**Background**

We run aerial mapping from short rural strips and build our own fleet. We need a twin-boom fixed-wing unmanned aircraft that takes off and lands on wheels and carries a downward-looking mapping camera plus other sensors. We will build 50 a year.

**Goals**

- Carry 3 kg of payload through 3.8 g. It must also fly with the camera alone.
- Stay up 1.5 hours with full payload, surveying at no more than 28 m/s.
- Take off and stop within 120 m of ground roll each.
- Keep anything that the drive throws out off the camera's view.
- Be ready for the next flight within 15 minutes, at strips without mains power.
- Travel in pieces no longer than 1.6 m. Two people rig it with hexagon keys, and no wiring between the pieces is plugged in by hand.

**Constraints**

- Take-off mass at most 25 kg; span at most 3 m; length at most 2.5 m.
- The airframe holds 3.8 g when fully loaded. Tail and controls hold at 40 m/s.
- A 3 g landing on the main wheels leaves no permanent set.
- The nose can be raised 12° on the ground before anything but the wheels touches.
- Losing one flight battery must leave every control powered for the rest of the flight.
- The engine or motor can be stopped in two independent ways, one of them by radio.
- The servos that we stock run from a 7.4 V supply.
- The camera weighs 320 g. Its body is 70 x 58 x 45 mm, with a lens 48 mm across that reaches 34 mm below it, and four M3 threads on 60 x 48 mm.
- It stands in full sun at up to 40 °C, and flies in dry weather.

## Design

Axes: x forward from the firewall, y to the left, z up from the ground.

**1. Petrol, because batteries break the mass limit**

I budget 16 kg dry, 3 kg of payload and 3.5 l of petrol (2.6 kg): 21.6 kg, or 212 N. At a lift-to-drag ratio of 8 and 25 m/s, the shaft power is 212/8 × 25/0.6 = 1.1 kW. At the 25 kg limit it is 1.3 kW, so for 1.5 hours a battery would hold about 1.9 kWh, or 9.6 kg at 200 Wh/kg. Even with 1.5 kg of engine parts saved, take-off mass is near 27 kg. A two-stroke at 1 kg/kWh burns 1.1 kg an hour. I buy a 61 cm³ flat twin of 5.2 kW; the surplus is for take-off and climb.

**2. Engine behind, camera ahead**

A tractor engine would blow oil over the camera window. The engine therefore sits on the firewall, and the camera looks through a 50 mm window at x 737. The 483 mm propeller turns between booms 830 mm apart, with 159 mm to each boom and 109 mm to the ground.

**3. A wing that leaves the pod**

- Area is 0.78 m², with a 333 mm root chord and a 245 mm tip chord. At 25 m/s the lift coefficient is 212/(0.5 × 1.225 × 25² × 0.78) = 0.71. At a maximum of 1.4 it stalls near 18 m/s.
- A one-piece wing would be 2.68 m long. A centre section carrying the booms would need its own joint to the pod as well. I split the wing at the pod's sides.
- A 30 x 26 mm tube of 6061-T6 joins the panels, engaged 250 mm in each. At 3.8 g each panel lifts 366 N, centred 0.61 m from the plywood plate that holds the joiner in the pod: 224 N m / 1,155 mm³ = 194 MPa, against a yield of at least 240.
- Beyond the joiner a 15 x 25 x 1.5 mm box spar takes over: 133 N m / 711 mm³ = 187 MPa.
- An 8 mm pin, 140 mm behind the joiner, stops the panel from pitching. Two M6 thumb screws hold each panel.

**4. Booms and tail**

At 40 m/s and a lift coefficient of 0.8 the tailplane pulls 137 N, or 69 N per boom. Over 800 mm to the socket that is 55 N m. A 30 x 1 mm aluminium tube sees 55,000/639 = 86 MPa. It bends about 18 mm, so flutter needs a test. The fins have solid feet, but alone they would touch at 15.2° with the propeller tip only about 4 mm up, and once the main gear had sunk by about 6 mm the propeller would touch first and throw splinters. A 16 g skid on each foot therefore reaches 43 mm lower. It touches at 13.0°, with the tip 19 mm up. At 3 g the bow, whose middle bends too, gives 318 N × 5.2 million mm³/(71,700 × 1,792 N mm²) = 12.9 mm, and I allow 12 mm more for the tyres. At 25 mm of sink the tip is only about 3 mm up, and the booms can bend by 8 mm before it touches, which takes about 20 N on each skid.

**5. Rolling, steering and stopping**

- The main gear is one 42 x 8 mm strip of 7075-T6. At 3 g each wheel carries 318 N. At the bolt holes the stress is 318 × 197/307 = 204 MPa, against a yield of about 460. The 42CrMo4 axle sees 318 × 37/26.6 = 442 MPa at its thread root, against a yield of at least 750; the nut's torque must be set so that its preload fits into the rest.
- Four 19 mm posts on the nylon saddle carry the load through the belly to a 9 mm plywood plate, so the thin skin isn't crushed.
- Each brake gives 330 N × 0.3 × 20 mm = 2 N m. Two brakes on 65 mm wheel radii give 62 N, or 2.9 m/s². From 21.6 m/s the roll is 82 m, and each 53 g disc warms by about 100 K.
- Braking puts about 57 N on the nose wheel. With 38 mm of trail and a side grip of 0.5, steering needs 1.1 N m. The servo stalls at 4 N m and may hold a third of that, 1.3 N m.

**6. Torque at the hinges, at 40 m/s**

| Surface | Needed, estimated | Steady from servo |
|---|---|---|
| Aileron | 0.35 N m | 0.72 N m |
| Rudder | 0.2 N m | 0.76 N m |
| Elevator | 0.6 N m | 0.76 N m |

Each surface turns on pinned hinge points. An M3 rod runs from a 24 mm servo arm to a 26 mm horn, and each servo comes out on its own hatch.

**7. Skins for 50 aircraft a year**

Glass-epoxy shells would be lighter and stiffer, but 13 skins per aircraft mean 650 hand lay-ups a year. I vacuum-form ABS instead, which asks for shallow halves with draft. Wing and tail skins are bonded to rigid foam cores, so that they neither buckle nor ripple in the sun. Petrol attacks ABS, so the pod is painted on both faces and its fuel bays drain.

- **Laser-cut plywood:** frames, floors, trays and ribs. Frames and floors locate each other by tabs and slots.
- **Powder-printed PA12:** sockets, tips, tail skids, control surfaces and all hatches but the nose hatch. These need no tooling, and the hollow ones have holes to let powder out.
- **Sawn aluminium tube:** booms, joiner, sleeves and mast.
- **Turned or milled metal:** hubs, axles and steering parts.
- **Rolled strip:** main bow in 7075-T6; nose leg in spring steel, hardened after rolling.
- **Bought:** engine, propeller, servos, tyres, brakes, tank, packs, radios and plugs.

**8. Balance from 0.3 to 3 kg**

Payload and batteries sit in the nose against the engine and tail. With the camera alone, fourteen steel plates of 93 g (1.3 kg) are screwed in at x 1013. I estimate the centre of gravity at x 288 to 309 in both cases, ahead of a neutral point near x 250.

**9. Power, leads and fuel**

- Two 7.4 V, 8 Ah packs feed the servo rail through diodes. Flight draws 4 A, so one pack alone lasts 2 hours. Each servo has its own fuse.
- A third pack feeds the ignition through a toggle switch and an optically isolated remote switch in series.
- Blind-mating plugs at the wing roots and both boom ends float in rubber. A prong at each boom end finds its hole before the plug enters.
- The tank's stopper faces aft. A removable bulkhead parts its bay from autopilot, radios and packs. The ignition box, remote switch and throttle servo stay on the fuel side, in the open bay behind the tank. A petrol leak there could meet a spark, so all three and their plugs are types sealed against vapour, and the servo has a brushless motor. The aileron servos are the same type, so one spare serves all three places.

**Order of building**

1. Slot and bond frames, floors and plates; add the steering seats.
2. Lay in tank and straps, then close the pod halves over them.
3. Fit main gear, steering and nose leg.
4. Fit the tank bulkhead, trays, packs and mast.
5. Fit ignition, throttle and engine.
6. Thread ribs on each spar; add cores, lower skin, boom socket, upper skin, tip and aileron. Plug both panels onto the joiner.
7. Bolt in the booms, build the tail and slide it onto them.
8. Fit hatches and propeller; balance.

**Rigging and service**

- Four thumb screws fix the wings. The booms travel bolted to the wings, since their M5 lock nuts need a spanner. The tail slides onto them in one piece and is held by two M4 screws.
- The tank comes out forward through the nose hatch.
- Fuel goes in through a valve on the left side.

**Check against the brief**

- 3 kg at 3.8 g: 112 N gives 14 MPa in the payload tray; its plywood grade must be set to suit, and tray, floor and mounts load-tested. Fixings for sensors beside the camera aren't in the model yet.
- Camera alone: by trim weights; balance to be tested.
- 1.5 hours: about 2.3 estimated; to be tested.
- Survey speed: 25 m/s; to be flown.
- Ground rolls: stopping calculated at 82 m; reaching 21.6 m/s within 120 m takes a mean net thrust of 42 N, not shown yet; both to be tested.
- Clean camera view: met, engine behind.
- 15-minute turn-round: by refuelling and swapping in charged packs, without mains; to be tested.
- Pieces: met, the longest, a wing with its boom, is under 1.5 m from corner to corner, of 1.6. Rigging with hexagon keys and no loose plugs: met.
- Mass: 21.6 kg budgeted. Metal tubes and foam may add 1 kg, which still meets 25; to be weighed.
- Span 2.68 m of 3 and length 2.2 m of 2.5: met.
- Airframe at 3.8 g: main members hold by calculation; to be load-tested.
- 40 m/s: booms hold at 86 of 240 MPa, servos by estimate. The tail's pull puts 69 × 1,056/140 = 520 N on each wing's 8 mm pin, whose bending must still be worked out: with no support from the root fairing it would reach 520 × 37.5/47 = 415 MPa, above its yield of 240, and the pin would have to be of hardened steel; flutter to be tested.
- 3 g landing: bow and axle hold by calculation; to be drop-tested.
- Nose-up angle: met, 13.0° on unloaded gear, and still 12.5° with the main gear pressed down by 10 mm. The 12° is lost only beyond 19 mm, over twice the sink at rest.
- One battery lost: met for flights of up to 2 hours. Two engine stops: met. 7.4 V: met.
- Camera fit: met, with a 52 mm hole for the 48 mm lens and screws on 60 x 48 mm. Whether the 50 mm window clips the view must be worked out from the lens's angle.
- Sun at 40 °C: to be tested.

**What I accept, and what stays open**

- Light flights carry 1.3 kg of ballast.
- With payload, weights and packs out, the aircraft sits back on its tail skids and needs a trestle.
- The skids hold the propeller clear up to 25 mm of sink with 8 mm of bend in the booms. Past that it touches and throws splinters, so before release the gear's sink under 3 g and the booms' bend in a touch both have to be measured and found smaller.
- One servo drives the whole elevator. If it fails, the aircraft can come down on someone: a safety need that is missed. Before release the tube that joins its halves must go and each half must get its own servo. The servos' places in the core, the second one's lead through the left fin, whether one half can still land the aircraft with the other stuck, and what the added tail weight does to the balance, all have to be worked out.
- The tiller's torque passes through one set screw on a flat. If it slips, the nose wheel no longer steers: its hold at the servo's 4 N m must be worked out, or a cross pin fitted.
- The model doesn't yet have the split elevator with its two servos.

design.py (build123d, millimetres) builds the pieces and their assembly, and ends with product, the parts list, where each made piece names the folder of its shop programs. Its other words: bodies: what moves as one, the first standing still; joins: how the copies of a body hold; joints: a tree, each at 0 in the pose drawn; stops: copies that meet at the end of a range; loops: pins that close a linkage; rolls: how it runs on the floor; cables: drawn only; order: each copy with the way it comes from, and how far; show: about six seconds of the product at work; along: threaded on before the wire is fixed; carries: the load of its use; yearly: how many are made in a year; spec: the ratings, loads, sizes and flows of such a product; drives: what moves each axis; tools: tool points with their payload; balances: it walks, flies, swims or balances. Part 1 of 5:

FILE: design.py
"""Twin-boom pusher UAV. x runs forward from the firewall, y to the left wing, z up from the floor."""

import math
from bisect import bisect
from contextlib import contextmanager
from functools import cache
from itertools import accumulate

from build123d import *


# ---------------------------------------------------------------- sizes
# The skins of wings, tailplane and fins are bonded to cores of rigid closed-cell foam, so that they neither buckle nor ripple in the sun.
GLUE = 0.1  # bond line between a skin and what it lies on
BOND = 0.08  # half the bond line between two skins
SEAM = 0.8  # gap round a hatch
POD_SKIN, HATCH_SKIN, SKIN, FIN_SKIN, TAIL_SKIN = 1.7, 0.9, 0.75, 0.4, 0.45  # nominal walls, kept light in the tail; forming strays up to 0.2 from them
COVER_WALL = 1.8
FRAME_PLY, FLOOR_PLY, RIB_PLY, HEAVY_PLY = 6, 4, 3, 9

# Pod: x, half width, belly, top, widest line, fullness
POD_ROWS = [
    (-30, 75, 258, 420, 337, 3.4), (0, 78, 256, 428, 337, 3.4), (70, 85, 252, 446, 337, 3.2),
    (160, 94, 248, 463, 337, 3.1), (260, 99, 244, 473, 337, 3.0), (400, 100, 240, 477, 337, 2.9),
    (640, 100, 237, 477, 336, 2.8), (740, 98, 236, 474, 334, 2.7), (826, 95, 236, 466, 330, 2.6),
    (912, 89, 236, 450, 324, 2.5), (997, 78, 238, 426, 316, 2.3), (1061, 66, 243, 401, 310, 2.2),
    (1104, 54, 252, 378, 306, 2.1), (1143, 39, 266, 349, 303, 2), (1168, 24, 280, 327, 302, 2),
    (1178, 12, 291, 314, 302, 2), (1181, 4, 298, 306, 302, 2),
]
POD_DRAFT = 1.5
FRAME_X = {"firewall": 0, "rear gear": 156, "front gear": 250, "tank": 438, "mast": 640, "steering": 954, "nose": 1085}  # rear faces
FLOOR_Z, TAB_W, TAB_L = 274, 70, 3  # top of the floors, and their tabs
FRAME_TOP = {"rear gear": 414, "front gear": 422, "tank": 428, "mast": 400}
HARNESS = (85, 376)  # y and z of the cable holes in the frames
KEEL_HOLE_Z = 254  # cable hole under the floors
SILL_Z = 360  # lower edge of the nose hatch
NOSE_HATCH_EDGE = [(633, 500), (652, SILL_Z)]  # its slanted rear edge
NOSE_HATCH_CORNER = 40
MID_HATCH_X, MID_HATCH_Z = (408, 588), 432  # avionics hatch
DECK_X, DECK_Z = 268, 450  # opening under the wing cover
BAY = [(66, 500), (78, 422), (218, 449), (224, 500)]  # open bay behind the wing cover
TRIM_R = 10.5  # inside corners of the routed openings
COVER_ROWS = [(238, 90, 244, 489, 337, 3.3), (300, 92, 244, 490, 337, 3.3), (385, 93, 244, 488, 337, 3.3),
              (397, 96.5, 244, 485, 337, 3.1), (406, 102.5, 244, 479.5, 337, 2.9)]  # raised wing cover, open behind for cooling air
COVER_Z, COVER_HEEL = 444, 252
COVER_SCREWS, COVER_SEAT = [(282, 38), (282, -38), (384, 16), (384, -16)], 465.5
MID_HATCH_SCREWS, MID_HATCH_SEAT = [(420, 0), (577, 0)], 468.5
DECK_FRAME_X, DECK_FRAME_Z, BRIDGE_X, LEDGE = (230, 430), 437, (568, 680), 3
HOOK_X = 974
NOSE_HATCH_SCREW = (668, 420)  # x and z, each side
MAST_X, MAST_D, MAST_WALL, MAST_FOOT, MAST_DISC_Z, MAST_DISC_D, MAST_TOP = 620, 22, 1.5, 477.5, 600, 50, 650
MAST_BOSS, MAST_BASE_H, MAST_DISC_T = 17, 7, 5
WHIP, WHIP_L = (396, 28), 143  # x and y under the belly, and length
VENT = (120, 24)  # x and y of the tank vent in the belly
DRAIN_X, DRAIN_Y, DRAIN_D = (150, 244, 432), 14, 5  # at the low end of each bay that holds petrol
TAPE_W, TAPE_T, TAPE_NOTCH = 20, 0.4, 1.8  # inside the centre seam, and the frames' notch over it
FILLER = (110, 320)  # x and z on the left side
PITOT = (800, 330)  # x and z on the left side
SWITCH_X, SWITCH_Z = (500, 550), 337  # master and ignition switches on the left side
CAMERA_X, CAMERA_WINDOW = 737, 50
GLASS_D, GLASS_T, GLASS_Z, WINDOW_FRAME_D = 56, 2, 242, 66

# Wing. Its own frame starts at the root's leading edge; the chord runs along -X and the span along Y.
WING_ROOT = (406, 105, 411.5)
INCIDENCE, ANHEDRAL = 3, 0.75
PANEL, ROOT_CHORD, TIP_CHORD = 1175, 333, 245
WING_THICK, WING_CAMBER = 0.15, 0.03
EDGE = 1.3  # half the thickness of a trailing edge
# Drooped tip: span, leading edge x and z, trailing edge x and z, half thickness, camber
TIP_ROWS = [(0, 0, 0, -245, 0, 18.375, 7.35), (15, -1, -3, -244, -8, 15, 3), (30, -4, -8, -242, -17, 11, -2),
            (43, -11, -13, -240, -25, 7, -6), (53, -22, -18, -238, -32, 3.5, -8), (58, -36, -23, -237, -35, 1, -7)]
RIB_Y = [4.5, 150, 290, 330, 634, 1036]  # middle planes
NOSE_STRIP, CORE_LAST = 6.5, 0.93  # depth of the strip on which two skins meet, and the share of the chord at which a core ends
CORE_R = 4.5  # inside corners of the cores
CELL_WEB, CELL_ROOF, CELL_R = 4, 2, 6.5  # between the cells of a core, the least above them, and their corners
SPAR_X, SPAR_Z, SPAR_W, SPAR_H, SPAR_WALL = -88, 7.5, 15, 25, 1.5
JOINER_X, JOINER_Z, JOINER_D, JOINER_WALL, JOINER_ENGAGED = 344, 414.5, 30, 2, 250  # in the pod's frame
SLEEVE_D, SLEEVE_WALL = 32, 0.8
SADDLE_Y, SADDLE_L, SADDLE_H = (79, 219), 120, 24  # between sleeve and spar
WING_PIN = (204, 408.5)  # x and z in the pod's frame
WING_PIN_D, WING_PIN_BORE, WING_PIN_NOSE = 8, 4, (5, 12)  # the taper at each end: its tip and length
WING_BOLTS = [(232, 412), (380, 413.5)]
WING_PLUG = (274, 414)
PLUG_W, PLUG_H, SOCKET_DEPTH = 24, 10, 8
WING_PLATE_Y, WING_PLATE_Z = 70, 332  # inner face and lower edge
WING_PLATE_TOP = [(444, 420), (385, 436), (310, 436), (225, 426), (156, 412)]
WING_LEAD_X = -130  # cable way through the ribs
TIP_PLUG = 7
AILERON_Y, AILERON_SPAN, AILERON_AT, AILERON_Z = 645, 378, 0.75, 5.3

# Booms and tail. A fin's frame starts where the boom enters it.
BOOM_Y, BOOM_Z, BOOM_D, BOOM_WALL = 415, 371, 30, 1
BOOM_X = (-735, 240)
BOOM_PLAY = 0.4  # on the diameter, in socket and fin
TAIL_PLUG_W, TAIL_PLUG_H, TAIL_PLUG_Z = 16, 8, 2.5  # the plug in each end of a boom, above its axis
PLUG_FLOAT, PLUG_LEAD_IN = 1.5, 0.9  # wall of the rubber mount in which a plug floats, and the chamfer of tongue and socket
HOLDER_FLANGE, PRONG_D, PRONG_L, PRONG_Z = 1.5, 5, 15, -8.5  # the prong turns a boom to its place before the plug enters
SOCKET_X, SOCKET_D, BOOM_BOLT_X, BOOM_BOLT_SEAT = 88, 38, (150, 215), 17.5
TONGUE_X, TONGUE_W = (-209, -103), 33.6  # the socket's root between the boom ribs
FIN_X = -597
# Fin: leading edge x and z, trailing edge x and z, half thickness
FIN_ROWS = [
    (-176, -96, -265, -84, 1.8), (-152, -92, -267, -79, 4.2), (-135, -83, -271, -72, 6), (-109, -66, -277, -60, 8),
    (-69, -39, -288, -39, 10.5), (-30, -22, -297, -22, 12), (-11, -13, -301, -13, 12), (-6, 0, -308, 0, 12),
    (-9, 16, -316, 16, 12), (-32, 27, -321, 27, 12), (-66, 45, -331, 45, 12), (-112, 80, -349, 80, 11.5),
    (-217, 163, -391, 163, 8.2), (-266, 203, -410, 199, 5.6), (-290, 215, -415, 208, 3.8), (-318, 221, -417, 213, 1.8),
]
BULGE = [(0, 17.5), (-142, 17.5), (-190, 15.5), (-212, 11), (-224, 3)]  # round the boom: x and radius
RUDDER_FOOT, RUDDER_HEIGHT, RUDDER_SWEEP = (-232, 15), 166, 36.4
TAIL_BOLT_X = (-709, -787)
TAIL_LEAD_X, FIN_BOSS, RUDDER_GAP = -760, 18.5, 2.2
TAIL_NOSE, TAIL_CHORD, TAIL_HALF, TAIL_SPAN = -659, 211, 12, 766  # skinned part
FIN_FRAME_L, FIN_POST, FIN_RIM, FIN_HEEL = 378, 5, 5.5, 10  # the frame, its rudder post, its rim behind the seam, and along the foot
FIN_CELL_D = 22  # holes through the fins' cores
# Skid under a fin: the cap over its foot and the blade below, each as its (x, z) corners and half its thickness
SKID = [([(-262, -89), (-215, -95), (-215, -79), (-262, -73)], 7), ([(-262, -86.5), (-260, -127), (-232, -133), (-215, -93)], 3)]
TAIL_SPAR_D = 14
ELEVATOR_X, ELEVATOR_SPAN = -815, 760

# Hinges and linkages. A hinge's frame has X forward, Y along the hinge and the linkage on the -Z side.
SKIN_EDGE, SPAR_FACE, TAIL_SPAR_FACE = 4.5, 14, 9  # skins' edge and rear spars' rear faces, ahead of the hinge
HINGE_D, HINGE_FIXED, HINGE_MOVING = 4, 30, 22
HINGE_BLOCK = (18, 16, 12)  # ahead of a rear spar, round each hinge point
AILERON_HINGES, RUDDER_HINGES, ELEVATOR_HINGES = (30, 200, 348), (28, 110, 185), (-330, -120, 120, 330)
HORN_R, HORN_T, ARM_R, ARM_T = 26, 3, 24, 3
LINK_L, LINK_THREAD, BALL_Z, BALL_H = 18, 10, 4, 7
# Servo: case length and width, above and below the ears' underside, output from the near end, ear length, thickness, hole pitches and screw
STANDARD = dict(length=40.4, width=20, up=10, down=26.7, axis=10.1, ears=54.5, ear=2.5, pitch=(49.5, 10), screw=2.9)
MINI = dict(length=35.5, width=15, up=7, down=22, axis=8.5, ears=48, ear=2, pitch=(42.5, 7.5), screw=2.2)
ARM_RISE = 6.6  # outer face of a servo's arm above its case
# Linkage: servo, its output ahead of the hinge, the hatch's seat, the horn's outer face along the hinge
AILERON_LINK = (STANDARD, 76, -11.5, 110)
RUDDER_LINK = (MINI, 70, -7, 48)
ELEVATOR_LINK = (MINI, 68, -7, HORN_T / 2)
HATCH_RIM, HATCH_WEB, WELL_RIM, WELL_DEPTH = 8, 1.6, 4, 8

# Power unit
THRUST_Z = 351
MOUNT_Y, MOUNT_Z, MOUNT_D, MOUNT_H = 48, 55, 25, 25  # rubber mounts
PLATE_T, STANDOFF_L, LUG_Y, LUG_Z = 6, 10, 33, 40
ENGINE_X = -MOUNT_H - PLATE_T - STANDOFF_L  # face of the engine's lugs
CYLINDER_X, HUB_X = -46, -137  # from that face
PROP_D, PROP_HUB_D, PROP_T, PROP_PCD, PROP_ANGLE = 483, 48, 25, 29, -6  # with the tail down, the fins' skids reach the ground before its tips
THROTTLE_X, THROTTLE_R = -14, 16
THROTTLE_SERVO = (125, THROTTLE_R - ARM_R, 358)
IGNITION = (112, -46, 62, 40, 26)  # x, y and size
PLUG_LEAD_Y, PLUG_LEAD_Z, PLUG_LEAD_HOLE = 50, 377, 25  # in the firewall, wide enough for a spark plug's cap
FEED_BEND = 16  # radius on which the fuel hose turns up onto the carburettor's nipple
SILENCER_Y, SILENCER_Z, PORT_Z, PORT_BOLTS = 58, -64, -38, 13  # from the crank axis
TANK_X, TANK_W, TANK_H, TANK_R, TANK_STRAP_X = (206, 442), 136, 120, 24, (285, 390)
TANK_STOP_Z, TANK_STOP_H = 364, 24  # the bar behind the tank
BULKHEAD_W, GUIDE_Z, GUIDE_L, GUIDE_LIP, TANK_PAD = 154, 322, 76, 6, (80, 30)  # the wall ahead of it lifts out of two guides

# Landing gear
MAIN_X, MAIN_Y = 206, 252
# Wheel: tyre, hub flange and barrel diameters, half width, flange, dish (diameter, depth outside and inside), bearing, pilot, holes and screws (count, radius, size)
MAIN = dict(tyre=130, width=36, flange=73, barrel=60, half=15, rim=3, dish=(54, 2.5, 0), bearing=(8, 22, 7), bore=18, pilot=26, holes=(8, 19.5, 9), screws=(4, 25.5, 8))
NOSE = dict(tyre=94, width=28, flange=54, barrel=42, half=12, rim=2, dish=(38, 1.5, 1.5), bearing=(5, 16, 5), bore=13, pilot=18, holes=(6, 14, 5), screws=(3, 14, 6.5))
BRAKE_SCREW_X, BRAKE_DISC_T, BRAKE_GAP, BRAKE_PLUG = 14, 3, 0.5, (-7, 23)
AXLE_FLATS, AXLE_FLATS_L = 10, 8  # for a spanner, on the collar
BOW_W, BOW_T, BOW_TOP, BOW_Y, BOW_SLOPE, BOW_FLAT, BOW_RADII = 42, 8, 241, 215, 40, 60, (64, 64)
BOW_BOLTS = [(x, y) for x in (11, -11) for y in (34, -34)]  # from its middle
BRAKE_LEAD_Y = 14
GEAR_PLATE_Z = 261
GEAR_POST_D = 19  # the saddle's posts, which carry the landing load into the gear plate
STEER_X, STEER_D = 985, 8
LEG_W, LEG_T, LEG_TOP, LEG_BEND_X, LEG_R, LEG_TURN = 26, 4, 218, 1033, 56, 149  # LEG_R: inside
LEG_X = 973  # its upper end
FITTING_H, FITTING_L, FITTING_BOLT = 15, 70, 28
FORK_T, FORK_GAP, FORK_ARM, FORK_THROAT, FORK_L, FORK_BOLTS = 10, 34, 5, 51, 76, (57.5, 69.5)  # from the axle
SEAT_Z, SEAT_T, SEAT_W, SEAT_SCREW_Y = (250, 301.5), 10, 28, 8
STEER_SERVO = (1060, 0, 304)
TILLER_T, FLAT = 8, 3.3  # FLAT: the shaft's flats, from its axis

# Equipment
TRAY_X, TRAY_L, TRAY_W, TRAY_T, DAMPER_H, DAMPERS = 508, 112, 132, 4, 15, (48, 40)
BOARD_L, BOARD_W, BOARD_T, BOARD_Y, BOARD_HOLES, BOARD_POST = 80, 60, 1.6, 34, (36, 26), 8
BOARD_PLUGS = {"pack A": (33, 12), "pack B": (33, -6), "master": (20, 24), "left wing": (-14, 24.5), "right wing": (-14, 10), "steering": (25, -24),
               "throttle": (-34, 12), "left brake": (-34, -3), "right brake": (-34, -14), "autopilot": (-10, -25)}
CAMERA_SCREWS = (30, 24)
CAMERA, AUTOPILOT, RADIO, RECEIVER, KILL_SWITCH = (70, 58, 45), (82, 44, 16), (53, 28, 11), (44, 30, 10), (34, 18, 8)
AUTOPILOT_Y, RADIO_AT, RECEIVER_AT, KILL_SWITCH_AT = -36, (604, 30), (604, -30), (110, 52)
FUSE, FUSE_AT = (30, 12, 14), (668, -75)
NUT_PLATE = (8, 22, 6)  # under the ears of a servo that stands in a tray
WEIGHT, WEIGHT_X, WEIGHT_Y, WEIGHT_PITCH, WEIGHT_STACK = (92, 22, 6), 1013, 42, 36, 7
PACK_X, PACK_L, PACK_W, PACK_H, STRAP_X, STRAP_W, STRAP_T, PACK_STOP = 872, 138, 36, 47, (836, 890), 20, 0.8, 8
PACK_PAD, PACK_PLAY = 3, 2  # foam on the front stops of packs and tank, free and squeezed
PACK_PLUG, PACK_PLUG_X, PACK_SOCKET = (5.2, 10.2, 18), -60, 6  # XT30, on top of each pack

WING = Pos(*WING_ROOT) * Rot(-ANHEDRAL, 0, 0) * Rot(0, -INCIDENCE, 0)
LOW, HIGH = (Align.CENTER, Align.CENTER, Align.MIN), (Align.CENTER, Align.CENTER, Align.MAX)
X, Y, Z = Vector(1, 0, 0), Vector(0, 1, 0), Vector(0, 0, 1)
SIDES = (1, -1)  # left, right


# ---------------------------------------------------------------- outer forms
def sin(degrees):
    return math.sin(math.radians(degrees))


def cos(degrees):
    return math.cos(math.radians(degrees))


def tan(degrees):
    return math.tan(math.radians(degrees))


def evened(rows, count, weights):
    """Rows at even steps, on curves that pass through the given ones and never overshoot them."""
    steps = [math.hypot(*((v - u) * w for u, v, w in zip(a, b, weights))) for a, b in zip(rows, rows[1:])]
    rates = [[(v - u) / h for u, v in zip(a, b)] for a, b, h in zip(rows, rows[1:], steps)]
    slopes = [rates[0], *([2 * p * q / (p + q) if p * q > 0 else 0 for p, q in zip(a, b)] for a, b in zip(rates, rates[1:])), rates[-1]]
    out = []
    for i in range(count):
        s, k = i * sum(steps) / (count - 1), 0
        while k < len(steps) - 1 and s > steps[k]:
            s, k = s - steps[k], k + 1
        t, h = s / steps[k], steps[k]
        out.append(tuple((1 + 2 * t) * (1 - t) ** 2 * a + t * (1 - t) ** 2 * h * p + t * t * (3 - 2 * t) * b + t * t * (t - 1) * h * q
                         for a, b, p, q in zip(rows[k], rows[k + 1], slopes[k], slopes[k + 1])))
    return out


def between(rows, value, column=0):
    """The row at which a rising column has this value."""
    k = min(max(bisect([r[column] for r in rows], value), 1), len(rows) - 1)
    t = (value - rows[k - 1][column]) / (rows[k][column] - rows[k - 1][column])
    return tuple(a + (b - a) * t for a, b in zip(rows[k - 1], rows[k]))


def inset_rows(rows, inset):
    """Pod rows moved inward by inset, each with the draft that it needs at the centre seam."""
    out = []
    for k, (x, half, low, high, mid, full) in enumerate(rows):
        a, b = rows[max(k - 1, 0)], rows[min(k + 1, len(rows) - 1)]
        slopes = [way * (b[i] - a[i]) / (b[0] - a[0]) for i, way in ((1, 1), (2, -1), (3, 1))]
        mean = sum(slopes) / 3
        shift = inset * mean / math.hypot(1, mean)
        less = [inset * math.hypot(1, s) - s * shift for s in slopes]
        out.append((x + shift, half - less[0], low + less[1], high - less[2], mid, full, tan(POD_DRAFT) * min(math.hypot(1, mean), 3)))
    return out


@cache
def pod_rows(inset, count=56):
    return inset_rows(evened(POD_ROWS, count, (1, 2.5, 1.5, 1.5)), inset)


def pod_row(x, inset):
    return between(pod_rows(inset, 400), x)


def pod_line(row):
    """The left half of a section as (y, z), from the belly to the top."""
    _, half, low, high, mid, full, draft = row
    points = []
    for k in range(241):
        out = abs(sin(k * 0.75)) ** (2 / full) if 0 < k < 240 else 0
        rise = abs(cos(k * 0.75)) ** (2 / full)
        depth = (mid - low if k < 120 else high - mid) - draft * half * out
        points.append((half * out, mid + depth * rise * (-1 if k < 120 else 1)))
    return points


def pod_width(x, z, inset=0.0):
    """Half the pod's width at x and z."""
    return max(between(pod_line(pod_row(x, inset)), z, 1)[0], 0)


def pod_height(x, y, inset=0.0, top=True):
    """Height of the pod's top or belly at x and y."""
    line = pod_line(pod_row(x, inset))
    return between(line[:119:-1] if top else line[:121], abs(y))[1]


def pod_section(row, side, skirt=0.0):
    """A section across x: its left (1) or right (-1) half, carried on past the seam by skirt, or all of it (0)."""
    x, draft, line = row[0], row[6], pod_line(row)
    run = [(s, *p) for s, p in zip([0, *accumulate(math.dist(a, b) for a, b in zip(line, line[1:]))], line)]
    spots, step = [between(run, run[-1][0] * k / 20)[1:] for k in range(21)], run[-1][0] / 20

    def flank(s):
        ways = [Vector(0, s * way, draft).normalized() * step for way in (1, -1)]
        return Edge.make_spline([Vector(x, s * y, z) for y, z in spots], ways, parameters=list(range(21)), scale=False)

    if not side:
        return Wire([flank(1), flank(-1)])
    feet = [(x, -side * skirt, row[3] + 0.06 * skirt), (x, -side * skirt, row[2] - 0.06 * skirt)] if skirt else []
    return Wire([flank(side), *Wire.make_polygon([(x, 0, row[3]), *feet, (x, 0, row[2])], close=False).edges()])


@cache
def pod_body(inset=0.0, side=0, skirt=0.0, x0=-1000, x1=2000):
    """The solid inside the pod's skin by inset, over at least x0 to x1."""
    return Solid.make_loft([pod_section(r, side, skirt) for r in pod_rows(inset) if x0 - 60 < r[0] < x1 + 60])


@cache
def cover_body(inset=0.0):
    rows = inset_rows(evened(COVER_ROWS, 22, (1, 3, 0, 3)), inset)
    past = [(rows[0][0] - 8, *rows[0][1:])] if inset else []
    return Solid.make_loft([pod_section(r, 0) for r in past + rows])


def foil_point(t, half, camber, side, inset):
    """Height of an aerofoil's upper (1) or lower (-1) surface at the share t of its chord."""
    thick = 10 * half * (0.2969 * t ** 0.5 - 0.126 * t - 0.3516 * t ** 2 + 0.2843 * t ** 3 - 0.1036 * t ** 4)
    mean = camber * (1 - ((t - 0.4) / (0.4 if t < 0.4 else 0.6)) ** 2)
    return mean + side * (thick + EDGE * t - inset * math.tanh(4 * t ** 0.5))


def foil_section(nose, tail, up, half, camber, inset=0.0, side=0, skirt=0.0, last=1.0):
    """An aerofoil from nose to tail: one half of it with its skirt, or all of it (side 0), up to the share last of its chord."""
    shares = [last * (1 - cos(4.5 * k)) for k in range(21)]
    flanks = {s: [nose + (tail - nose) * t + up * foil_point(t, half, camber, s, inset) for t in shares] for s in ((side,) if side else SIDES)}
    curves = [Edge.make_spline(points, parameters=list(range(21))) for points in flanks.values()]
    if not side:
        return Wire([curves[0], Edge.make_line(flanks[1][-1], flanks[-1][-1]), curves[1]])
    aft, down = (tail - nose).normalized() * 0.25 * skirt, up * -side * skirt
    feet = [tail + aft + down, *([nose - aft + down] if skirt else [])]
    return Wire([curves[0], *Wire.make_polygon([flanks[side][-1], *feet, nose], close=False).edges()])


def chord(y):
    return ROOT_CHORD + (TIP_CHORD - ROOT_CHORD) * y / PANEL


def wing_section(y, inset=0.0, side=0, skirt=0.0, last=1.0):
    c = chord(y)
    return foil_section(Vector(-inset, y, 0), Vector(inset - c, y, 0), Z, WING_THICK * c / 2, WING_CAMBER * c, inset, side, skirt, last)


def wing_height(x, y, side, inset=0.0):
    c = chord(y)
    return foil_point((-x - inset) / (c - 2 * inset), WING_THICK * c / 2, WING_CAMBER * c, side, inset)


@cache
def wing_body(y0, y1, inset=0.0, side=0, skirt=0.0, last=1.0):
    return Solid.make_loft([wing_section(y, inset, side, skirt, last) for y in (y0, y1)], ruled=True)


def tip_body(rows, inset=0.0, last=1.0):
    return Solid.make_loft([foil_section(Vector(x0 - inset, PANEL + s, z0), Vector(x1 + inset, PANEL + s, z1), Z, half, camber, inset, last=last)
                            for s, x0, z0, x1, z1, half, camber in rows])


@cache
def tailplane_body(y0, y1, inset=0.0, side=0, skirt=0.0, last=1.0):
    return Solid.make_loft([foil_section(Vector(TAIL_NOSE - inset, y, 0), Vector(TAIL_NOSE - TAIL_CHORD + inset, y, 0), Z, TAIL_HALF, 0, inset, side, skirt, last)
                            for y in (y0, y1)], ruled=True)


def tailplane_height(x, inset=0.0):
    return foil_point((TAIL_NOSE - inset - x) / (TAIL_CHORD - 2 * inset), TAIL_HALF, 0, 1, inset)


@cache
def fin_blade(inset=0.0, side=0, skirt=0.0, last=1.0):
    """The fin without the bulge round its boom."""
    rows, sections = evened(FIN_ROWS, 44, (1, 1, 0.5, 1.5, 3)), []
    for k, (x0, z0, x1, z1, half) in enumerate(rows):
        a, b = rows[max(k - 1, 0)], rows[min(k + 1, len(rows) - 1)]
        lead, trail = Vector(b[0] - a[0], 0, b[1] - a[1]).normalized(), Vector(b[2] - a[2], 0, b[3] - a[3]).normalized()
        end = inset * ((k == 0) - (k == len(rows) - 1))
        nose = Vector(x0, 0, z0) + Vector(-lead.Z, 0, lead.X) * inset
        tail = Vector(x1, 0, z1) + Vector(trail.Z, 0, -trail.X) * inset + trail * end
        sections.append(foil_section(nose, tail, Y, half, 0, inset, side, skirt, last))
    return Solid.make_loft(sections)


@cache
def fin_bulge(inset=0.0, ahead=0.0):
    """The round fairing about the boom; its seam lies inside the blade."""
    points = [(x + inset * (r < 12), r - inset) for x, r in BULGE]
    with BuildPart() as bulge:
        with BuildSketch(Plane.XZ):
            with BuildLine():
                Polyline(points[-1], (points[-1][0], 0), (ahead, 0), (ahead, points[0][1]), points[1])
                Spline(*points[1:], tangents=((-1, 0), (-0.5, -1)))
            make_face()
        revolve(axis=Axis.X)
    return bulge.part.solid()


def hinge_x(y):
    return -AILERON_AT * chord(y)


AILERON_SKEW = math.degrees(math.atan2(hinge_x(PANEL) - hinge_x(0), PANEL))
AILERON = Location((hinge_x(AILERON_Y), AILERON_Y, AILERON_Z), (0, 0, -AILERON_SKEW))  # hinge frames, in the wing, a fin and the tailplane
RUDDER = Location(Plane((RUDDER_FOOT[0], 0, RUDDER_FOOT[1]), x_dir=(cos(RUDDER_SWEEP), 0, sin(RUDDER_SWEEP)), z_dir=(0, -1, 0)))
ELEVATOR = Pos(ELEVATOR_X, 0, 0)


# ---------------------------------------------------------------- small helpers
def rod(at, along, d, length):
    return Solid.make_cylinder(d / 2, length, Plane(at, z_dir=along))


def block(x, y, z):
    """A box from three (from, to) pairs."""
    x, y, z = sorted(x), sorted(y), sorted(z)
    return Solid.make_box(x[1] - x[0], y[1] - y[0], z[1] - z[0], Plane((x[0], y[0], z[0])))


def corners(x, y):
    return [(a * x, b * y) for a in SIDES for b in SIDES]


def near(sketch, points):
    """The sketch's corners nearest to these points."""
    return [sketch.vertices().sort_by_distance((*p, 0))[0] for p in points]


def shift(place, point):
    return (place * Pos(*point)).position


def facing(at, way, x_dir=None):
    """A place whose z axis points along way."""
    return Location(Plane(at, x_dir=x_dir, z_dir=way))


def seam(way):
    """The plane at which the skin on that side is trimmed."""
    return Plane(way * BOND, z_dir=way)


def right_hand(left):
    with BuildPart() as right:
        add(left)
        mirror(about=Plane.XZ, mode=Mode.REPLACE)
    return right.part


def turned(profile):
    """A piece turned about z from its (radius, z) corners."""
    with BuildPart() as piece:
        with BuildSketch(Plane.XZ):
            Polygon(*profile, align=None)
        revolve(axis=Axis.Z)
    return piece.part


def tube(d, wall, length):
    with BuildPart() as piece:
        with BuildSketch():
            Circle(d / 2)
            Circle(d / 2 - wall, mode=Mode.SUBTRACT)
        extrude(amount=length)
    return piece.part


# ---------------------------------------------------------------- pod skins and covers
LINING = POD_SKIN + GLUE
SIDE_VIEW = Plane.XZ.offset(-120)


def nose_hatch_outline(gap=0.0):
    with BuildSketch() as outline:
        Polygon(*NOSE_HATCH_EDGE, (1200, SILL_Z), (1200, NOSE_HATCH_EDGE[0][1]), align=None)
        fillet(near(outline, NOSE_HATCH_EDGE[1:]), NOSE_HATCH_CORNER)
        if gap:
            offset(amount=gap, kind=Kind.INTERSECTION)
    return outline.sketch


def pod_openings():
    """Nose hatch, top opening and rear bay, as seen from the side."""
    x0, x1, z = MID_HATCH_X[0] - SEAM, MID_HATCH_X[1] + SEAM, MID_HATCH_Z - SEAM
    with BuildSketch() as openings:
        Polygon((DECK_X, 500), (DECK_X, DECK_Z), (x0, DECK_Z), (x0, z), (x1, z), (x1, 500), align=None)
        Polygon(*BAY, align=None)
        fillet(near(openings, [(DECK_X, DECK_Z), (x0, z), (x1, z), *BAY[1:3]]), TRIM_R)
        add(nose_hatch_outline(SEAM))
    return openings.sketch


def pod_side_holes(side):
    """x, z and diameter."""
    holes = [(JOINER_X, JOINER_Z, SLEEVE_D + 0.5), (*WING_PIN, WING_PIN_D + 0.5), (*WING_PLUG, 12), *((*b, 14.5) for b in WING_BOLTS)]
    return holes + ([(*PITOT, 6.2), *((x, SWITCH_Z, 12.2) for x in SWITCH_X)] if side > 0 else [])


def pod_belly_holes(side):
    """x, y and diameter."""
    holes = [(MAIN_X + x, y, GEAR_POST_D + 0.5) for x, y in BOW_BOLTS if y * side > 0] + [(MAIN_X, side * BRAKE_LEAD_Y, 5)]
    return holes + [(x, side * DRAIN_Y, DRAIN_D) for x in DRAIN_X] + ([(*WHIP, 6.2), (*VENT, 8)] if side > 0 else [])


KEEL_NOTCHES, MAST_NOTCH = [(CAMERA_X, CAMERA_WINDOW), (STEER_X, 17)], MAST_BOSS + 1  # x and diameter of the holes on the centre seam


@cache
def pod_shell():
    """The left half as it is formed, cut flat at the centre seam."""
    with BuildPart() as shell:
        add(pod_body(0, 1))
        split(bisect_by=seam(Y))
        add(pod_body(POD_SKIN), mode=Mode.SUBTRACT)
        split(bisect_by=Plane.YZ)
    return shell.part


def on_skin(x, z, side):
    """A place on the pod's side; its z axis is the skin's normal."""
    out = Vector((pod_width(x - 4, z) - pod_width(x + 4, z)) / 8, side, (pod_width(x, z - 4) - pod_width(x, z + 4)) / 8)
    return facing((x, side * pod_width(x, z), z), out.normalized())


def pod_half(side):
    with BuildPart() as half:
        add(pod_shell() if side > 0 else mirror(pod_shell(), Plane.XZ, Mode.PRIVATE))
        with BuildSketch(SIDE_VIEW):
            add(pod_openings())
            for x, z, d in pod_side_holes(side):
                with Locations((x, z)):
                    Circle(d / 2)
        extrude(amount=240, mode=Mode.SUBTRACT)
        add([rod((x, y, 220), Z, d, 50) for x, y, d in pod_belly_holes(side)], mode=Mode.SUBTRACT)
        add([rod((x, 0, 220), Z, d, 50) for x, d in KEEL_NOTCHES] + [rod((MAST_X, 0, MAST_FOOT + 5), -Z, MAST_NOTCH, 15)], mode=Mode.SUBTRACT)
        if side > 0:
            with Locations(on_skin(*FILLER, side)):
                Cylinder(6.1, 10, mode=Mode.SUBTRACT)
    return half.part


def make_pod_half_left():
    return pod_half(1)


def make_pod_half_right():
    return pod_half(-1)


SEAM_TAPES = {"Rear keel tape": (HEAVY_PLY + 0.5, CAMERA_X - WINDOW_FRAME_D / 2 - 0.5, False), "Middle keel tape": (CAMERA_X + WINDOW_FRAME_D / 2 + 0.5, STEER_X - 10, False),
              "Front keel tape": (STEER_X + 10, 1150, False), "Top tape": (HEAVY_PLY + 0.5, BAY[0][0] - 2, True)}  # from and to, and whether it lies under the top


def make_seam_tape(name):
    """Half of it is bonded into the left skin, and the right skin laps the other half."""
    x0, x1, top = SEAM_TAPES[name]
    count, across = max(4, round((x1 - x0) / 20)), (-TAPE_W / 2, -TAPE_W / 4, 0, TAPE_W / 4, TAPE_W / 2)
    with BuildPart() as tape:
        for x in (x0 + (x1 - x0) * k / count for k in range(count + 1)):
            with BuildSketch(Plane.YZ.offset(x)):
                faces = [[(y, pod_height(x, y, LINING + inset, top)) for y in across] for inset in (0, TAPE_T)]
                Polygon(*(faces[0] + faces[1][::-1])[::-1 if top else 1], align=None)
        loft()
    return tape.part


def make_window_frame():
    with BuildPart() as frame:
        with Locations((CAMERA_X, 0, GLASS_Z + GLASS_T + 1)):
            Cylinder(WINDOW_FRAME_D / 2, 20, align=HIGH)
            Cylinder(CAMERA_WINDOW / 2, 20, align=HIGH, mode=Mode.SUBTRACT)
            Cylinder(GLASS_D / 2 + 0.3, GLASS_T + 1, align=HIGH, mode=Mode.SUBTRACT)
        add(pod_body(LINING, x0=CAMERA_X - WINDOW_FRAME_D, x1=CAMERA_X + WINDOW_FRAME_D), mode=Mode.INTERSECT)
    return frame.part


def make_window_glass():
    with BuildPart() as glass:
        Cylinder(GLASS_D / 2, GLASS_T, align=LOW)
    return glass.part


def nose_hatch_screw(side):
    return on_skin(*NOSE_HATCH_SCREW, side)


def make_nose_hatch():
    with BuildPart() as hatch:
        add(pod_body(0, x0=BRIDGE_X[0]))
        add(pod_body(HATCH_SKIN), mode=Mode.SUBTRACT)
        with BuildSketch(SIDE_VIEW):
            add(nose_hatch_outline())
        extrude(amount=240, mode=Mode.INTERSECT)
        with Locations(*map(nose_hatch_screw, SIDES)):
            Cylinder(1.7, 10, mode=Mode.SUBTRACT)
    return hatch.part


def pod_plan(x0, x1, z0, z1, inset=LINING):
    """The outline of a level plate that fits the pod between two heights."""
    xs = [x0 + (x1 - x0) * sin(7.5 * k) for k in range(13)]
    edge = [(x, min(pod_width(x, z, inset) for z in (z0, z1))) for x in xs]
    with BuildSketch() as plan:
        with BuildLine():
            for side in SIDES:
                Spline(*[(x, side * y) for x, y in edge])
            for x, y in (edge[0], edge[-1]):
                Line((x, y), (x, -y))
        make_face()
    return plan.sketch


def make_hatch_rim():
    with BuildPart() as rim:
        with BuildSketch():
            add(pod_plan(690, 1100, SILL_Z, SILL_Z + RIB_PLY, HATCH_SKIN + GLUE))
            Polygon((706, -80), (HOOK_X - 8, -62), (HOOK_X - 8, 62), (706, 80), align=None, mode=Mode.SUBTRACT)
            Polygon((HOOK_X + 26, -56), (1082, -26), (1082, 26), (HOOK_X + 26, 56), align=None, mode=Mode.SUBTRACT)
        extrude(amount=RIB_PLY)
    return rim.part


def make_hatch_hook():
    """Slides back under the sill, led in by its ramp; the hatch's two screws keep it there."""
    under = -FLOOR_PLY - 0.5
    with BuildPart() as hook:
        with BuildSketch(Plane.XZ):
            Polygon((0, 0), (0, under), (-7, under), (-10, under - 1.5), (-10, under - 3.5), (8, under - 3.5), (18, -2), (18, 0), align=None)
        extrude(amount=20, both=True)
    return hook.part


def screw_posts(screws, seat, length):
    """Posts of a cover that stand on the frame, and the countersunk holes through them."""
    head = seat - 4 + length
    posts = [rod((x, y, seat), Z, 10, 40) for x, y in screws]
    with BuildPart() as holes:
        with Locations(*[(x, y, head) for x, y in screws]):
            add(turned([(0, -30), (1.7, -30), (1.7, -1.66), (3.36, 0), (3.5, 0), (3.5, 10), (0, 10)]))
    return posts, holes.part


def make_avionics_hatch():
    (x0, x1), z = MID_HATCH_X, MID_HATCH_Z
    posts, holes = screw_posts(MID_HATCH_SCREWS, MID_HATCH_SEAT, 12)
    with BuildPart() as room:
        add(pod_body(POD_SKIN, x0=x0, x1=x1))
        add(posts, mode=Mode.SUBTRACT)
    with BuildPart() as hatch:
        with BuildSketch(Plane.XZ) as side:
            Polygon((x0, 500), (x0, z), (x1, z), (x1, 500), align=None)
            fillet(near(side, [(x0, z), (x1, z)]), TRIM_R - SEAM)
        extrude(amount=120, both=True)
        add(pod_body(0, x0=x0, x1=x1), mode=Mode.INTERSECT)
        add(room.part, mode=Mode.SUBTRACT)
        add(holes, mode=Mode.SUBTRACT)
    return hatch.part


def make_wing_cover():
    posts, holes = screw_posts(COVER_SCREWS, COVER_SEAT, 25)
    with BuildPart() as room:
        add(cover_body(COVER_WALL))
        add(posts, mode=Mode.SUBTRACT)
    with BuildPart() as cover:
        with BuildSketch(Plane.XZ):
            Polygon((COVER_ROWS[0][0], 500), (COVER_HEEL, COVER_Z), (COVER_ROWS[-1][0] - 1, COVER_Z), (COVER_ROWS[-1][0] - 1, 500), align=None)
        extrude(amount=120, both=True)
        add(cover_body(), mode=Mode.INTERSECT)
        add(room.part, mode=Mode.SUBTRACT)
        add(holes, mode=Mode.SUBTRACT)
    return cover.part


def lining(x0, x1, z, screws, seats):
    """A band bonded inside the pod's top, with a boss and a brass insert for each cover screw."""
    with BuildPart() as room:
        add(pod_body(LINING + LEDGE, x0=x0, x1=x1))
        add([rod((x, y, seat - 7), Z, 15, 30) for (x, y), seat in zip(screws, seats)], mode=Mode.SUBTRACT)
    with BuildPart() as band:
        add(block((x0, x1), (-120, 120), (z, 500)))
        add(pod_body(LINING, x0=x0, x1=x1), mode=Mode.INTERSECT)
        add(room.part, mode=Mode.SUBTRACT)
        add([rod((x, y, seat), Z, 10.6, 30) for (x, y), seat in zip(screws, seats)], mode=Mode.SUBTRACT)
        add([rod((x, y, seat - 8), Z, 4, 9) for (x, y), seat in zip(screws, seats)], mode=Mode.SUBTRACT)
    return band.part


def make_deck_frame():
    with BuildPart() as frame:
        add(lining(*DECK_FRAME_X, DECK_FRAME_Z, COVER_SCREWS + MID_HATCH_SCREWS[:1], [COVER_SEAT] * 4 + [MID_HATCH_SEAT]))
        with BuildSketch(Plane.XY.offset(MID_HATCH_Z)):
            with Locations(((COVER_SCREWS[0][0] + COVER_SCREWS[-1][0]) / 2, 0)):
                RectangleRounded(84, 130, 15)  # for the hand that turns the wing screws
            with Locations(*[(WING_BOLTS[1][0] - 10, side * 47) for side in SIDES]):
                RectangleRounded(60, 36, 12)  # over the front ones
        extrude(amount=60, mode=Mode.SUBTRACT)
    return frame.part


MAST_NUT_Z = MAST_FOOT - 9


def make_mast_bridge():
    with BuildPart() as bridge:
        add(lining(*BRIDGE_X, FRAME_TOP["mast"] + 5, MID_HATCH_SCREWS[1:], [MID_HATCH_SEAT]))
        with Locations((MAST_X, 0, MAST_NUT_Z)):
            Cylinder(12, 5, align=LOW)
            Cylinder(MAST_BOSS / 2, MAST_FOOT - MAST_NUT_Z, align=LOW)
            Cylinder(6.15, 30, mode=Mode.SUBTRACT)
        with Locations(*[nose_hatch_screw(side) * Pos(0, 0, -HATCH_SKIN - 0.12) for side in SIDES]):
            Cylinder(4.5, 7, align=HIGH)
            Cylinder(2, 8, align=HIGH, mode=Mode.SUBTRACT)
    return bridge.part


def rib_place(y):
    """A rib stands square to the joiner, and has the wing's incidence."""
    return Pos(shift(WING, (0, y, 0))) * Rot(0, -INCIDENCE, 0)


def in_rib(y, x, z):
    """Where a line along the joiner crosses the rib at y."""
    point = shift(rib_place(y).inverse(), (x, 0, z))
    return point.X, point.Z


def make_root_fairing_left():
    root, plate = WING_ROOT[1], WING_PLATE_Y + FLOOR_PLY
    through = [(JOINER_X, JOINER_Z, SLEEVE_D + 0.2), (*WING_PIN, WING_PIN_D + 0.2)]
    with BuildPart() as room:
        add(WING * wing_body(-60, -3.5, 2, last=0.88))
        add([rod((x, 40, z), Y, d + 4, 80) for x, z, d in through], mode=Mode.SUBTRACT)
    with BuildPart() as fairing:
        add(WING * wing_body(-45, 5))
        split(bisect_by=Plane.XZ.offset(-root))
        add(room.part, mode=Mode.SUBTRACT)
        add(pod_body(-0.15, x0=50, x1=420), mode=Mode.SUBTRACT)
        add([rod((x, plate, z), Y, 14, root - plate) for x, z in WING_BOLTS])  # they carry the screws' pull to the wing plate
        add([rod((x, 60, z), Y, d, 60) for x, z, d in through + [(*b, 6.6) for b in WING_BOLTS]], mode=Mode.SUBTRACT)
        with Locations(Location((WING_PLUG[0], root, WING_PLUG[1]), (0, -INCIDENCE, 0))):
            Box(PLUG_W + 0.2, 16, PLUG_H + 0.2, mode=Mode.SUBTRACT)
    return fairing.part


def make_root_fairing_right():
    return right_hand(make_root_fairing_left())


def make_gear_saddle():
    with BuildPart() as saddle:
        with BuildSketch(Plane.XY.offset(BOW_TOP)):
            with Locations((MAIN_X, 0)):
                RectangleRounded(BOW_W, 2 * BOW_FLAT - 10, 6)
        extrude(amount=20)
        add(pod_body(-0.15, x0=150, x1=260), mode=Mode.SUBTRACT)
        with Locations(*[(MAIN_X + x, y, BOW_TOP) for x, y in BOW_BOLTS]):
            Cylinder(GEAR_POST_D / 2, GEAR_PLATE_Z - BOW_TOP, align=LOW)  # through the skin, up to the gear plate
            Cylinder(3.3, 60, mode=Mode.SUBTRACT)
        with Locations(*[(MAIN_X, side * BRAKE_LEAD_Y, BOW_TOP) for side in SIDES]):
            Cylinder(2.5, 30, mode=Mode.SUBTRACT)
    return saddle.part


# ---------------------------------------------------------------- pod frames, all
FIT = 0.2  # play of a tab in its slot
BAY_Z, STEER_Z = THROTTLE_SERVO[2], STEER_SERVO[2]
SIDE_TABS = (34, 56)  # of the bay tray and the steering tray's rear edge, from the centre
STEERING_LEAD = (-60, 286)  # y and z of its hole in the steering frame
WEIGHT_SCREWS = [(WEIGHT_X + x, y) for x, y in corners(WEIGHT_PITCH / 2, WEIGHT_Y)]


def pod_outline(x, thickness, inset=LINING):
    """The outline of a frame, as (y, z)."""
    a, b = pod_row(x, inset), pod_row(x + thickness, inset)
    row = (0, min(a[1], b[1]), max(a[2], b[2]), min(a[3], b[3]), (a[4] + b[4]) / 2, min(a[5], b[5]), a[6])
    return Face(Plane.YZ.to_local_coords(pod_section(row, 0)))


def frame_outline(name):
    """Notched for the seam tape."""
    outline = pod_outline(FRAME_X[name], FRAME_PLY)
    with BuildSketch() as frame:
        add(outline)
        with Locations((0, outline.bounding_box().min.Y)):
            Rectangle(TAPE_W + 2, 2 * TAPE_NOTCH, mode=Mode.SUBTRACT)
    return frame.sketch


def slots(spans, top, thickness):
    """Slots for tabs that run from y0 to y1."""
    with BuildSketch() as cut:
        for y0, y1 in spans:
            with Locations(((y0 + y1) / 2, top - thickness / 2)):
                Rectangle(abs(y1 - y0) + FIT, thickness + 0.3)
    return cut.sketch


MIDDLE_TAB = [(-TAB_W / 2, TAB_W / 2)]
OUTER_TABS = [SIDE_TABS, (-SIDE_TABS[1], -SIDE_TABS[0])]


def make_firewall():
    with BuildPart() as wall:
        with BuildSketch(Plane.YZ):
            add(pod_outline(FRAME_X["firewall"], HEAVY_PLY))
            with Locations((0, THRUST_Z + 7)):
                RectangleRounded(52, 62, 6, mode=Mode.SUBTRACT)  # intake air, throttle rod and fuel hose
            with Locations(*[(y, THRUST_Z + z) for y, z in corners(MOUNT_Y, MOUNT_Z)]):
                Circle(4, mode=Mode.SUBTRACT)
            with Locations(*[(side * PLUG_LEAD_Y, PLUG_LEAD_Z) for side in SIDES]):
                Circle(PLUG_LEAD_HOLE / 2, mode=Mode.SUBTRACT)
            add(slots([(-SIDE_TABS[1], SIDE_TABS[1])], BAY_Z, FLOOR_PLY), mode=Mode.SUBTRACT)
        extrude(amount=HEAVY_PLY)
    return wall.part


def open_frame(name, floor):
    """A frame that is open above, for the tank to pass; floor: the lower edge of its keel notch."""
    with BuildSketch() as frame:
        add(frame_outline(name))
        with Locations((0, FRAME_TOP[name])):
            Rectangle(300, 200, align=LOW[1:], mode=Mode.SUBTRACT)
        with Locations((0, FLOOR_Z)):
            RectangleRounded(2 * WING_PLATE_Y, 300, TANK_R, align=LOW[1:], mode=Mode.SUBTRACT)
        add(slots(MIDDLE_TAB, FLOOR_Z + 1, FLOOR_Z + 1 - floor), mode=Mode.SUBTRACT)
        if name != "mast":
            with Locations((0, WING_PLATE_Z)):
                Rectangle(2 * (WING_PLATE_Y + FLOOR_PLY) + FIT, 200, align=LOW[1:], mode=Mode.SUBTRACT)
        with Locations(*[(side * HARNESS[0], HARNESS[1]) for side in SIDES]):
            SlotOverall(26, 10, rotation=90, mode=Mode.SUBTRACT)
        with Locations((0, KEEL_HOLE_Z)):
            SlotOverall(24, 6, mode=Mode.SUBTRACT)
    return frame.sketch


def make_rear_gear_frame():
    with BuildPart() as frame:
        with BuildSketch(Plane.YZ):
            add(frame_outline("rear gear"))
            with Locations((0, FRAME_TOP["rear gear"])):
                Rectangle(300, 200, align=LOW[1:], mode=Mode.SUBTRACT)
            with Locations((0, BAY_Z + 12)):
                RectangleRounded(120, 200, 12, align=LOW[1:], mode=Mode.SUBTRACT)
            with Locations((0, 313)):
                RectangleRounded(116, 60, 18, mode=Mode.SUBTRACT)
            with Locations(*[(side * (WING_PLATE_Y + FLOOR_PLY / 2), WING_PLATE_Z) for side in SIDES]):
                Rectangle(FLOOR_PLY + FIT, 200, align=LOW[1:], mode=Mode.SUBTRACT)
            with Locations(*[(side * (HARNESS[0] - 3), HARNESS[1] - 8) for side in SIDES]):
                SlotOverall(22, 7, rotation=90, mode=Mode.SUBTRACT)
            add(slots(OUTER_TABS, BAY_Z, FLOOR_PLY), mode=Mode.SUBTRACT)
            add(slots(MIDDLE_TAB, GEAR_PLATE_Z + HEAVY_PLY, HEAVY_PLY), mode=Mode.SUBTRACT)
        extrude(amount=FRAME_PLY)
    return frame.part


def make_front_gear_frame():
    with BuildPart() as frame:
        with BuildSketch(Plane.YZ):
            add(open_frame("front gear", GEAR_PLATE_Z))
        extrude(amount=FRAME_PLY)
    return frame.part


def make_tank_frame():
    with BuildPart() as frame:
        with BuildSketch(Plane.YZ):
            add(open_frame("tank", FLOOR_Z - FLOOR_PLY))
        extrude(amount=FRAME_PLY)
    return frame.part


BULKHEAD_X = FRAME_X["tank"] + FRAME_PLY


def make_tank_bulkhead():
    """Stops the tank in front, and parts its bay from the electrics. The avionics hatch keeps it down."""
    with BuildPart() as wall:
        with BuildSketch(Plane.YZ):
            add(pod_outline(BULKHEAD_X, FLOOR_PLY, POD_SKIN + 0.4))
            with Locations((0, FLOOR_Z)):
                Rectangle(BULKHEAD_W, 300, align=LOW[1:], mode=Mode.INTERSECT)
        extrude(amount=FLOOR_PLY)
    return wall.part


def make_bulkhead_guide():
    """Bonded to the tank frame; y = 0 is the bulkhead's edge. Either end leads it in."""
    slot = FLOOR_PLY + 0.3
    with BuildPart() as guide:
        with BuildSketch():
            Polygon((0, FIT), (0, 12), (slot + 3, 6), (slot + 3, -GUIDE_LIP), (slot, -GUIDE_LIP), (slot, FIT), align=None)
        extrude(amount=GUIDE_L / 2, both=True)
        chamfer(guide.edges().filter_by(Plane.XY).filter_by_position(Axis.X, 1, slot + 1).filter_by_position(Axis.Y, 1 - GUIDE_LIP, 1), 1.5)
    return guide.part


def make_tank_stop():
    with BuildPart() as stop:
        with BuildSketch(Plane.YZ):
            Rectangle(2 * (WING_PLATE_Y + FLOOR_PLY), TANK_STOP_H)
        extrude(amount=-FRAME_PLY)
    return stop.part


def make_mast_frame():
    with BuildPart() as frame:
        with BuildSketch(Plane.YZ):
            add(open_frame("mast", FLOOR_Z - FLOOR_PLY))
        extrude(amount=FRAME_PLY)
    return frame.part


def nose_frame(name):
    """A bulkhead under the sill."""
    with BuildSketch() as frame:
        add(frame_outline(name))
        with Locations((0, SILL_Z - FLOOR_PLY)):
            Rectangle(300, 200, align=LOW[1:], mode=Mode.SUBTRACT)
    return frame.sketch


def make_steering_frame():
    with BuildPart() as frame:
        with BuildSketch(Plane.YZ):
            add(nose_frame("steering"))
            add(slots(MIDDLE_TAB, FLOOR_Z, FLOOR_PLY), mode=Mode.SUBTRACT)
            add(slots(OUTER_TABS, STEER_Z, FLOOR_PLY), mode=Mode.SUBTRACT)
            with Locations(*[(side * SEAT_SCREW_Y, z + SEAT_T / 2) for side in SIDES for z in SEAT_Z]):
                Circle(2.25, mode=Mode.SUBTRACT)
            with Locations(*[(side * 45, 330) for side in SIDES]):
                RectangleRounded(44, 30, 10, mode=Mode.SUBTRACT)
            with Locations(STEERING_LEAD):
                Circle(6, mode=Mode.SUBTRACT)
            with Locations((0, SHAFT_FLATS[1])):
                Circle(3.5, mode=Mode.SUBTRACT)  # for the key of the tiller's set screw
        extrude(amount=FRAME_PLY)
    return frame.part


def make_nose_frame():
    with BuildPart() as frame:
        with BuildSketch(Plane.YZ):
            add(nose_frame("nose"))
            add(slots(MIDDLE_TAB, STEER_Z, FLOOR_PLY), mode=Mode.SUBTRACT)
            with Locations((0, 329), (0, 279)):
                SlotOverall(50, 24, mode=Mode.SUBTRACT)
        extrude(amount=FRAME_PLY)
    return frame.part

def deck(rear, front, top, thickness, rear_tabs=MIDDLE_TAB, front_tabs=MIDDLE_TAB):
    """A level plate from one frame to the next, bonded to the skin, with its tabs."""
    x0, x1 = FRAME_X[rear] + (HEAVY_PLY if rear == "firewall" else FRAME_PLY), FRAME_X[front]
    with BuildSketch() as plate:
        add(pod_plan(x0, x1, top - thickness, top))
        for x, tabs in ((x0, rear_tabs), (x1, front_tabs)):
            for y0, y1 in tabs:
                with Locations((x, (y0 + y1) / 2)):
                    Rectangle(2 * TAB_L - FIT, abs(y1 - y0))
    return plate.sketch


def servo_middle(servo):
    return servo["axis"] - servo["length"] / 2


def servo_holes(servo):
    return [(servo_middle(servo) + x, y) for x, y in corners(servo["pitch"][0] / 2, servo["pitch"][1] / 2)]


def servo_window(at):
    """Window and bolt holes for a standard servo that stands in a tray."""
    with BuildSketch() as window:
        with Locations(at[:2]):
            with Locations((servo_middle(STANDARD), 0)):
                Rectangle(STANDARD["length"] + 0.5, STANDARD["width"] + 0.5)
            with Locations(*servo_holes(STANDARD)):
                Circle(1.6)
    return window.sketch


def strap_slots(xs, y, width=STRAP_W):
    with BuildSketch() as cut:
        with Locations(*[(x, side * (y + 1)) for x in xs for side in SIDES]):
            Rectangle(width + 2, 4)
    return cut.sketch


def make_bay_tray():
    x, y, _, width, _ = IGNITION
    with BuildPart() as tray:
        with BuildSketch():
            add(deck("firewall", "rear gear", BAY_Z, FLOOR_PLY, OUTER_TABS, OUTER_TABS))
            with Locations((HEAVY_PLY, 0)):
                RectangleRounded(110, 56, 15, mode=Mode.SUBTRACT)  # intake air
            add(servo_window(THROTTLE_SERVO), mode=Mode.SUBTRACT)
            with Locations((0, y)):
                add(strap_slots([x], width / 2), mode=Mode.SUBTRACT)
        extrude(amount=FLOOR_PLY)
    return tray.part


def make_gear_plate():
    with BuildPart() as plate:
        with BuildSketch():
            add(deck("rear gear", "front gear", GEAR_PLATE_Z + HEAVY_PLY, HEAVY_PLY))
            with Locations(*[(MAIN_X + x, y) for x, y in BOW_BOLTS]):
                Circle(4, mode=Mode.SUBTRACT)
        extrude(amount=HEAVY_PLY)
    return plate.part


def make_tank_floor():
    with BuildPart() as floor:
        with BuildSketch():
            add(deck("front gear", "tank", FLOOR_Z, FLOOR_PLY))
            add(strap_slots(TANK_STRAP_X, TANK_W / 2), mode=Mode.SUBTRACT)
            with Locations((sum(TANK_STRAP_X) / 2, 0)):
                RectangleRounded(64, 84, 15, mode=Mode.SUBTRACT)
        extrude(amount=FLOOR_PLY)
    return floor.part


def damper_spots(x):
    return [(x + a, b) for a, b in corners(*DAMPERS)]


def make_avionics_floor():
    with BuildPart() as floor:
        with BuildSketch():
            add(deck("tank", "mast", FLOOR_Z, FLOOR_PLY))
            with Locations(*damper_spots(TRAY_X)):
                Circle(2.75, mode=Mode.SUBTRACT)
            with Locations((TRAY_X, 0)):
                RectangleRounded(96, 56, 12, mode=Mode.SUBTRACT)  # brake leads and aerial lead
        extrude(amount=FLOOR_PLY)
    return floor.part


PACKS_W = 3 * PACK_W


def make_nose_floor():
    with BuildPart() as floor:
        with BuildSketch():
            add(deck("mast", "steering", FLOOR_Z, FLOOR_PLY))
            with Locations(*damper_spots(CAMERA_X)):
                Circle(2.75, mode=Mode.SUBTRACT)
            with Locations((CAMERA_X, 0)):
                Circle(CAMERA_WINDOW / 2 + 5, mode=Mode.SUBTRACT)
            add(strap_slots(STRAP_X, PACKS_W / 2), mode=Mode.SUBTRACT)
            with Locations((PACK_X + PACK_L / 2 - 18, 0)):
                RectangleRounded(36, 56, 8, mode=Mode.SUBTRACT)  # down to the screws of the lower steering seat
        extrude(amount=FLOOR_PLY)
    return floor.part


def make_battery_stop():
    with BuildPart() as stop:
        with BuildSketch():
            RectangleRounded(PACK_STOP, PACKS_W - 8, 2)
        extrude(amount=HEAVY_PLY)
    return stop.part


def make_steering_tray():
    with BuildPart() as tray:
        with BuildSketch():
            add(deck("steering", "nose", STEER_Z, FLOOR_PLY, OUTER_TABS))
            with Locations((FRAME_X["steering"], 0)):
                RectangleRounded(2 * (STEER_X - FRAME_X["steering"]) + SEAT_W + 4, SEAT_W + 4, 6, mode=Mode.SUBTRACT)
            add(servo_window(STEER_SERVO), mode=Mode.SUBTRACT)
            with Locations(*WEIGHT_SCREWS):
                Circle(2.75, mode=Mode.SUBTRACT)
        extrude(amount=FLOOR_PLY)
    return tray.part


def make_trim_weight():
    with BuildPart() as weight:
        with BuildSketch():
            RectangleRounded(*WEIGHT[:2], 3)
            with GridLocations(WEIGHT_PITCH, 0, 2, 1):
                Circle(2.75, mode=Mode.SUBTRACT)
        extrude(amount=WEIGHT[2])
    return weight.part


def make_servo_nut_plate():
    with BuildPart() as plate:
        Box(*NUT_PLATE)
        with GridLocations(0, STANDARD["pitch"][1], 1, 2):
            Cylinder(1.5, NUT_PLATE[2], mode=Mode.SUBTRACT)  # tapped M3
    return plate.part


def make_sill():
    rear, bar = FRAME_X["mast"] + FRAME_PLY, FRAME_X["steering"] - 6
    with BuildPart() as sill:
        with BuildSketch():
            add(pod_plan(rear, 1105, SILL_Z - FLOOR_PLY, SILL_Z))
            Polygon((rear - 1, -80), (860, -78), (bar, -TANK_W / 2 - 1), (bar, TANK_W / 2 + 1), (860, 78), (rear - 1, 80), align=None, mode=Mode.SUBTRACT)
            Polygon((HOOK_X - 0.5, -60), (1080, -36), (1080, 36), (HOOK_X - 0.5, 60), align=None, mode=Mode.SUBTRACT)
        extrude(amount=FLOOR_PLY)
    return sill.part


def make_wing_plate():
    (front, _), (rear, _) = WING_PLATE_TOP[0], WING_PLATE_TOP[-1]
    with BuildPart() as plate:
        with BuildSketch(Plane.XZ):
            Polygon((rear, WING_PLATE_Z), (front, WING_PLATE_Z), *WING_PLATE_TOP, align=None)
            for x, z, d in [(JOINER_X, JOINER_Z, SLEEVE_D + FIT), (*WING_PIN, WING_PIN_D + FIT), *((*b, 6.6) for b in WING_BOLTS)]:
                with Locations((x, z)):
                    Circle(d / 2, mode=Mode.SUBTRACT)
            with Locations((296, TANK_STOP_Z), (396, TANK_STOP_Z)):
                SlotOverall(60, 36, mode=Mode.SUBTRACT)
            with Locations((TANK_X[0] - FRAME_PLY / 2, TANK_STOP_Z)):
                Rectangle(FRAME_PLY + FIT, TANK_STOP_H + FIT, mode=Mode.SUBTRACT)
                with GridLocations(48, 0, 2, 1):
                    Circle(12, mode=Mode.SUBTRACT)
        extrude(amount=FLOOR_PLY / 2, both=True)
    return plate.part


def make_avionics_tray():
    with BuildPart() as tray:
        with BuildSketch():
            RectangleRounded(TRAY_L, TRAY_W, 6)
            with Locations(*corners(*DAMPERS)):
                Circle(2.25, mode=Mode.SUBTRACT)
            with Locations(*[(x, BOARD_Y + y) for x, y in corners(*BOARD_HOLES)]):
                Circle(1.7, mode=Mode.SUBTRACT)
            with Locations((0, -4)):
                SlotOverall(56, 11, mode=Mode.SUBTRACT)  # leads from under the floor
        extrude(amount=TRAY_T)
    return tray.part


def make_payload_tray():
    with BuildPart() as tray:
        with BuildSketch():
            RectangleRounded(TRAY_L, TRAY_W, 6)
            Circle(26, mode=Mode.SUBTRACT)
            with Locations(*corners(*DAMPERS)):
                Circle(2.25, mode=Mode.SUBTRACT)
            with Locations(*corners(*CAMERA_SCREWS)):
                Circle(1.7, mode=Mode.SUBTRACT)
        extrude(amount=TRAY_T)
    return tray.part


def make_power_board():
    with BuildPart() as board:
        with BuildSketch():
            Rectangle(BOARD_L, BOARD_W)
            with Locations(*corners(*BOARD_HOLES)):
                Circle(1.6, mode=Mode.SUBTRACT)
        extrude(amount=BOARD_T)
    return board.part


def make_pod_sleeve():
    return tube(SLEEVE_D, SLEEVE_WALL, 2 * WING_ROOT[1])
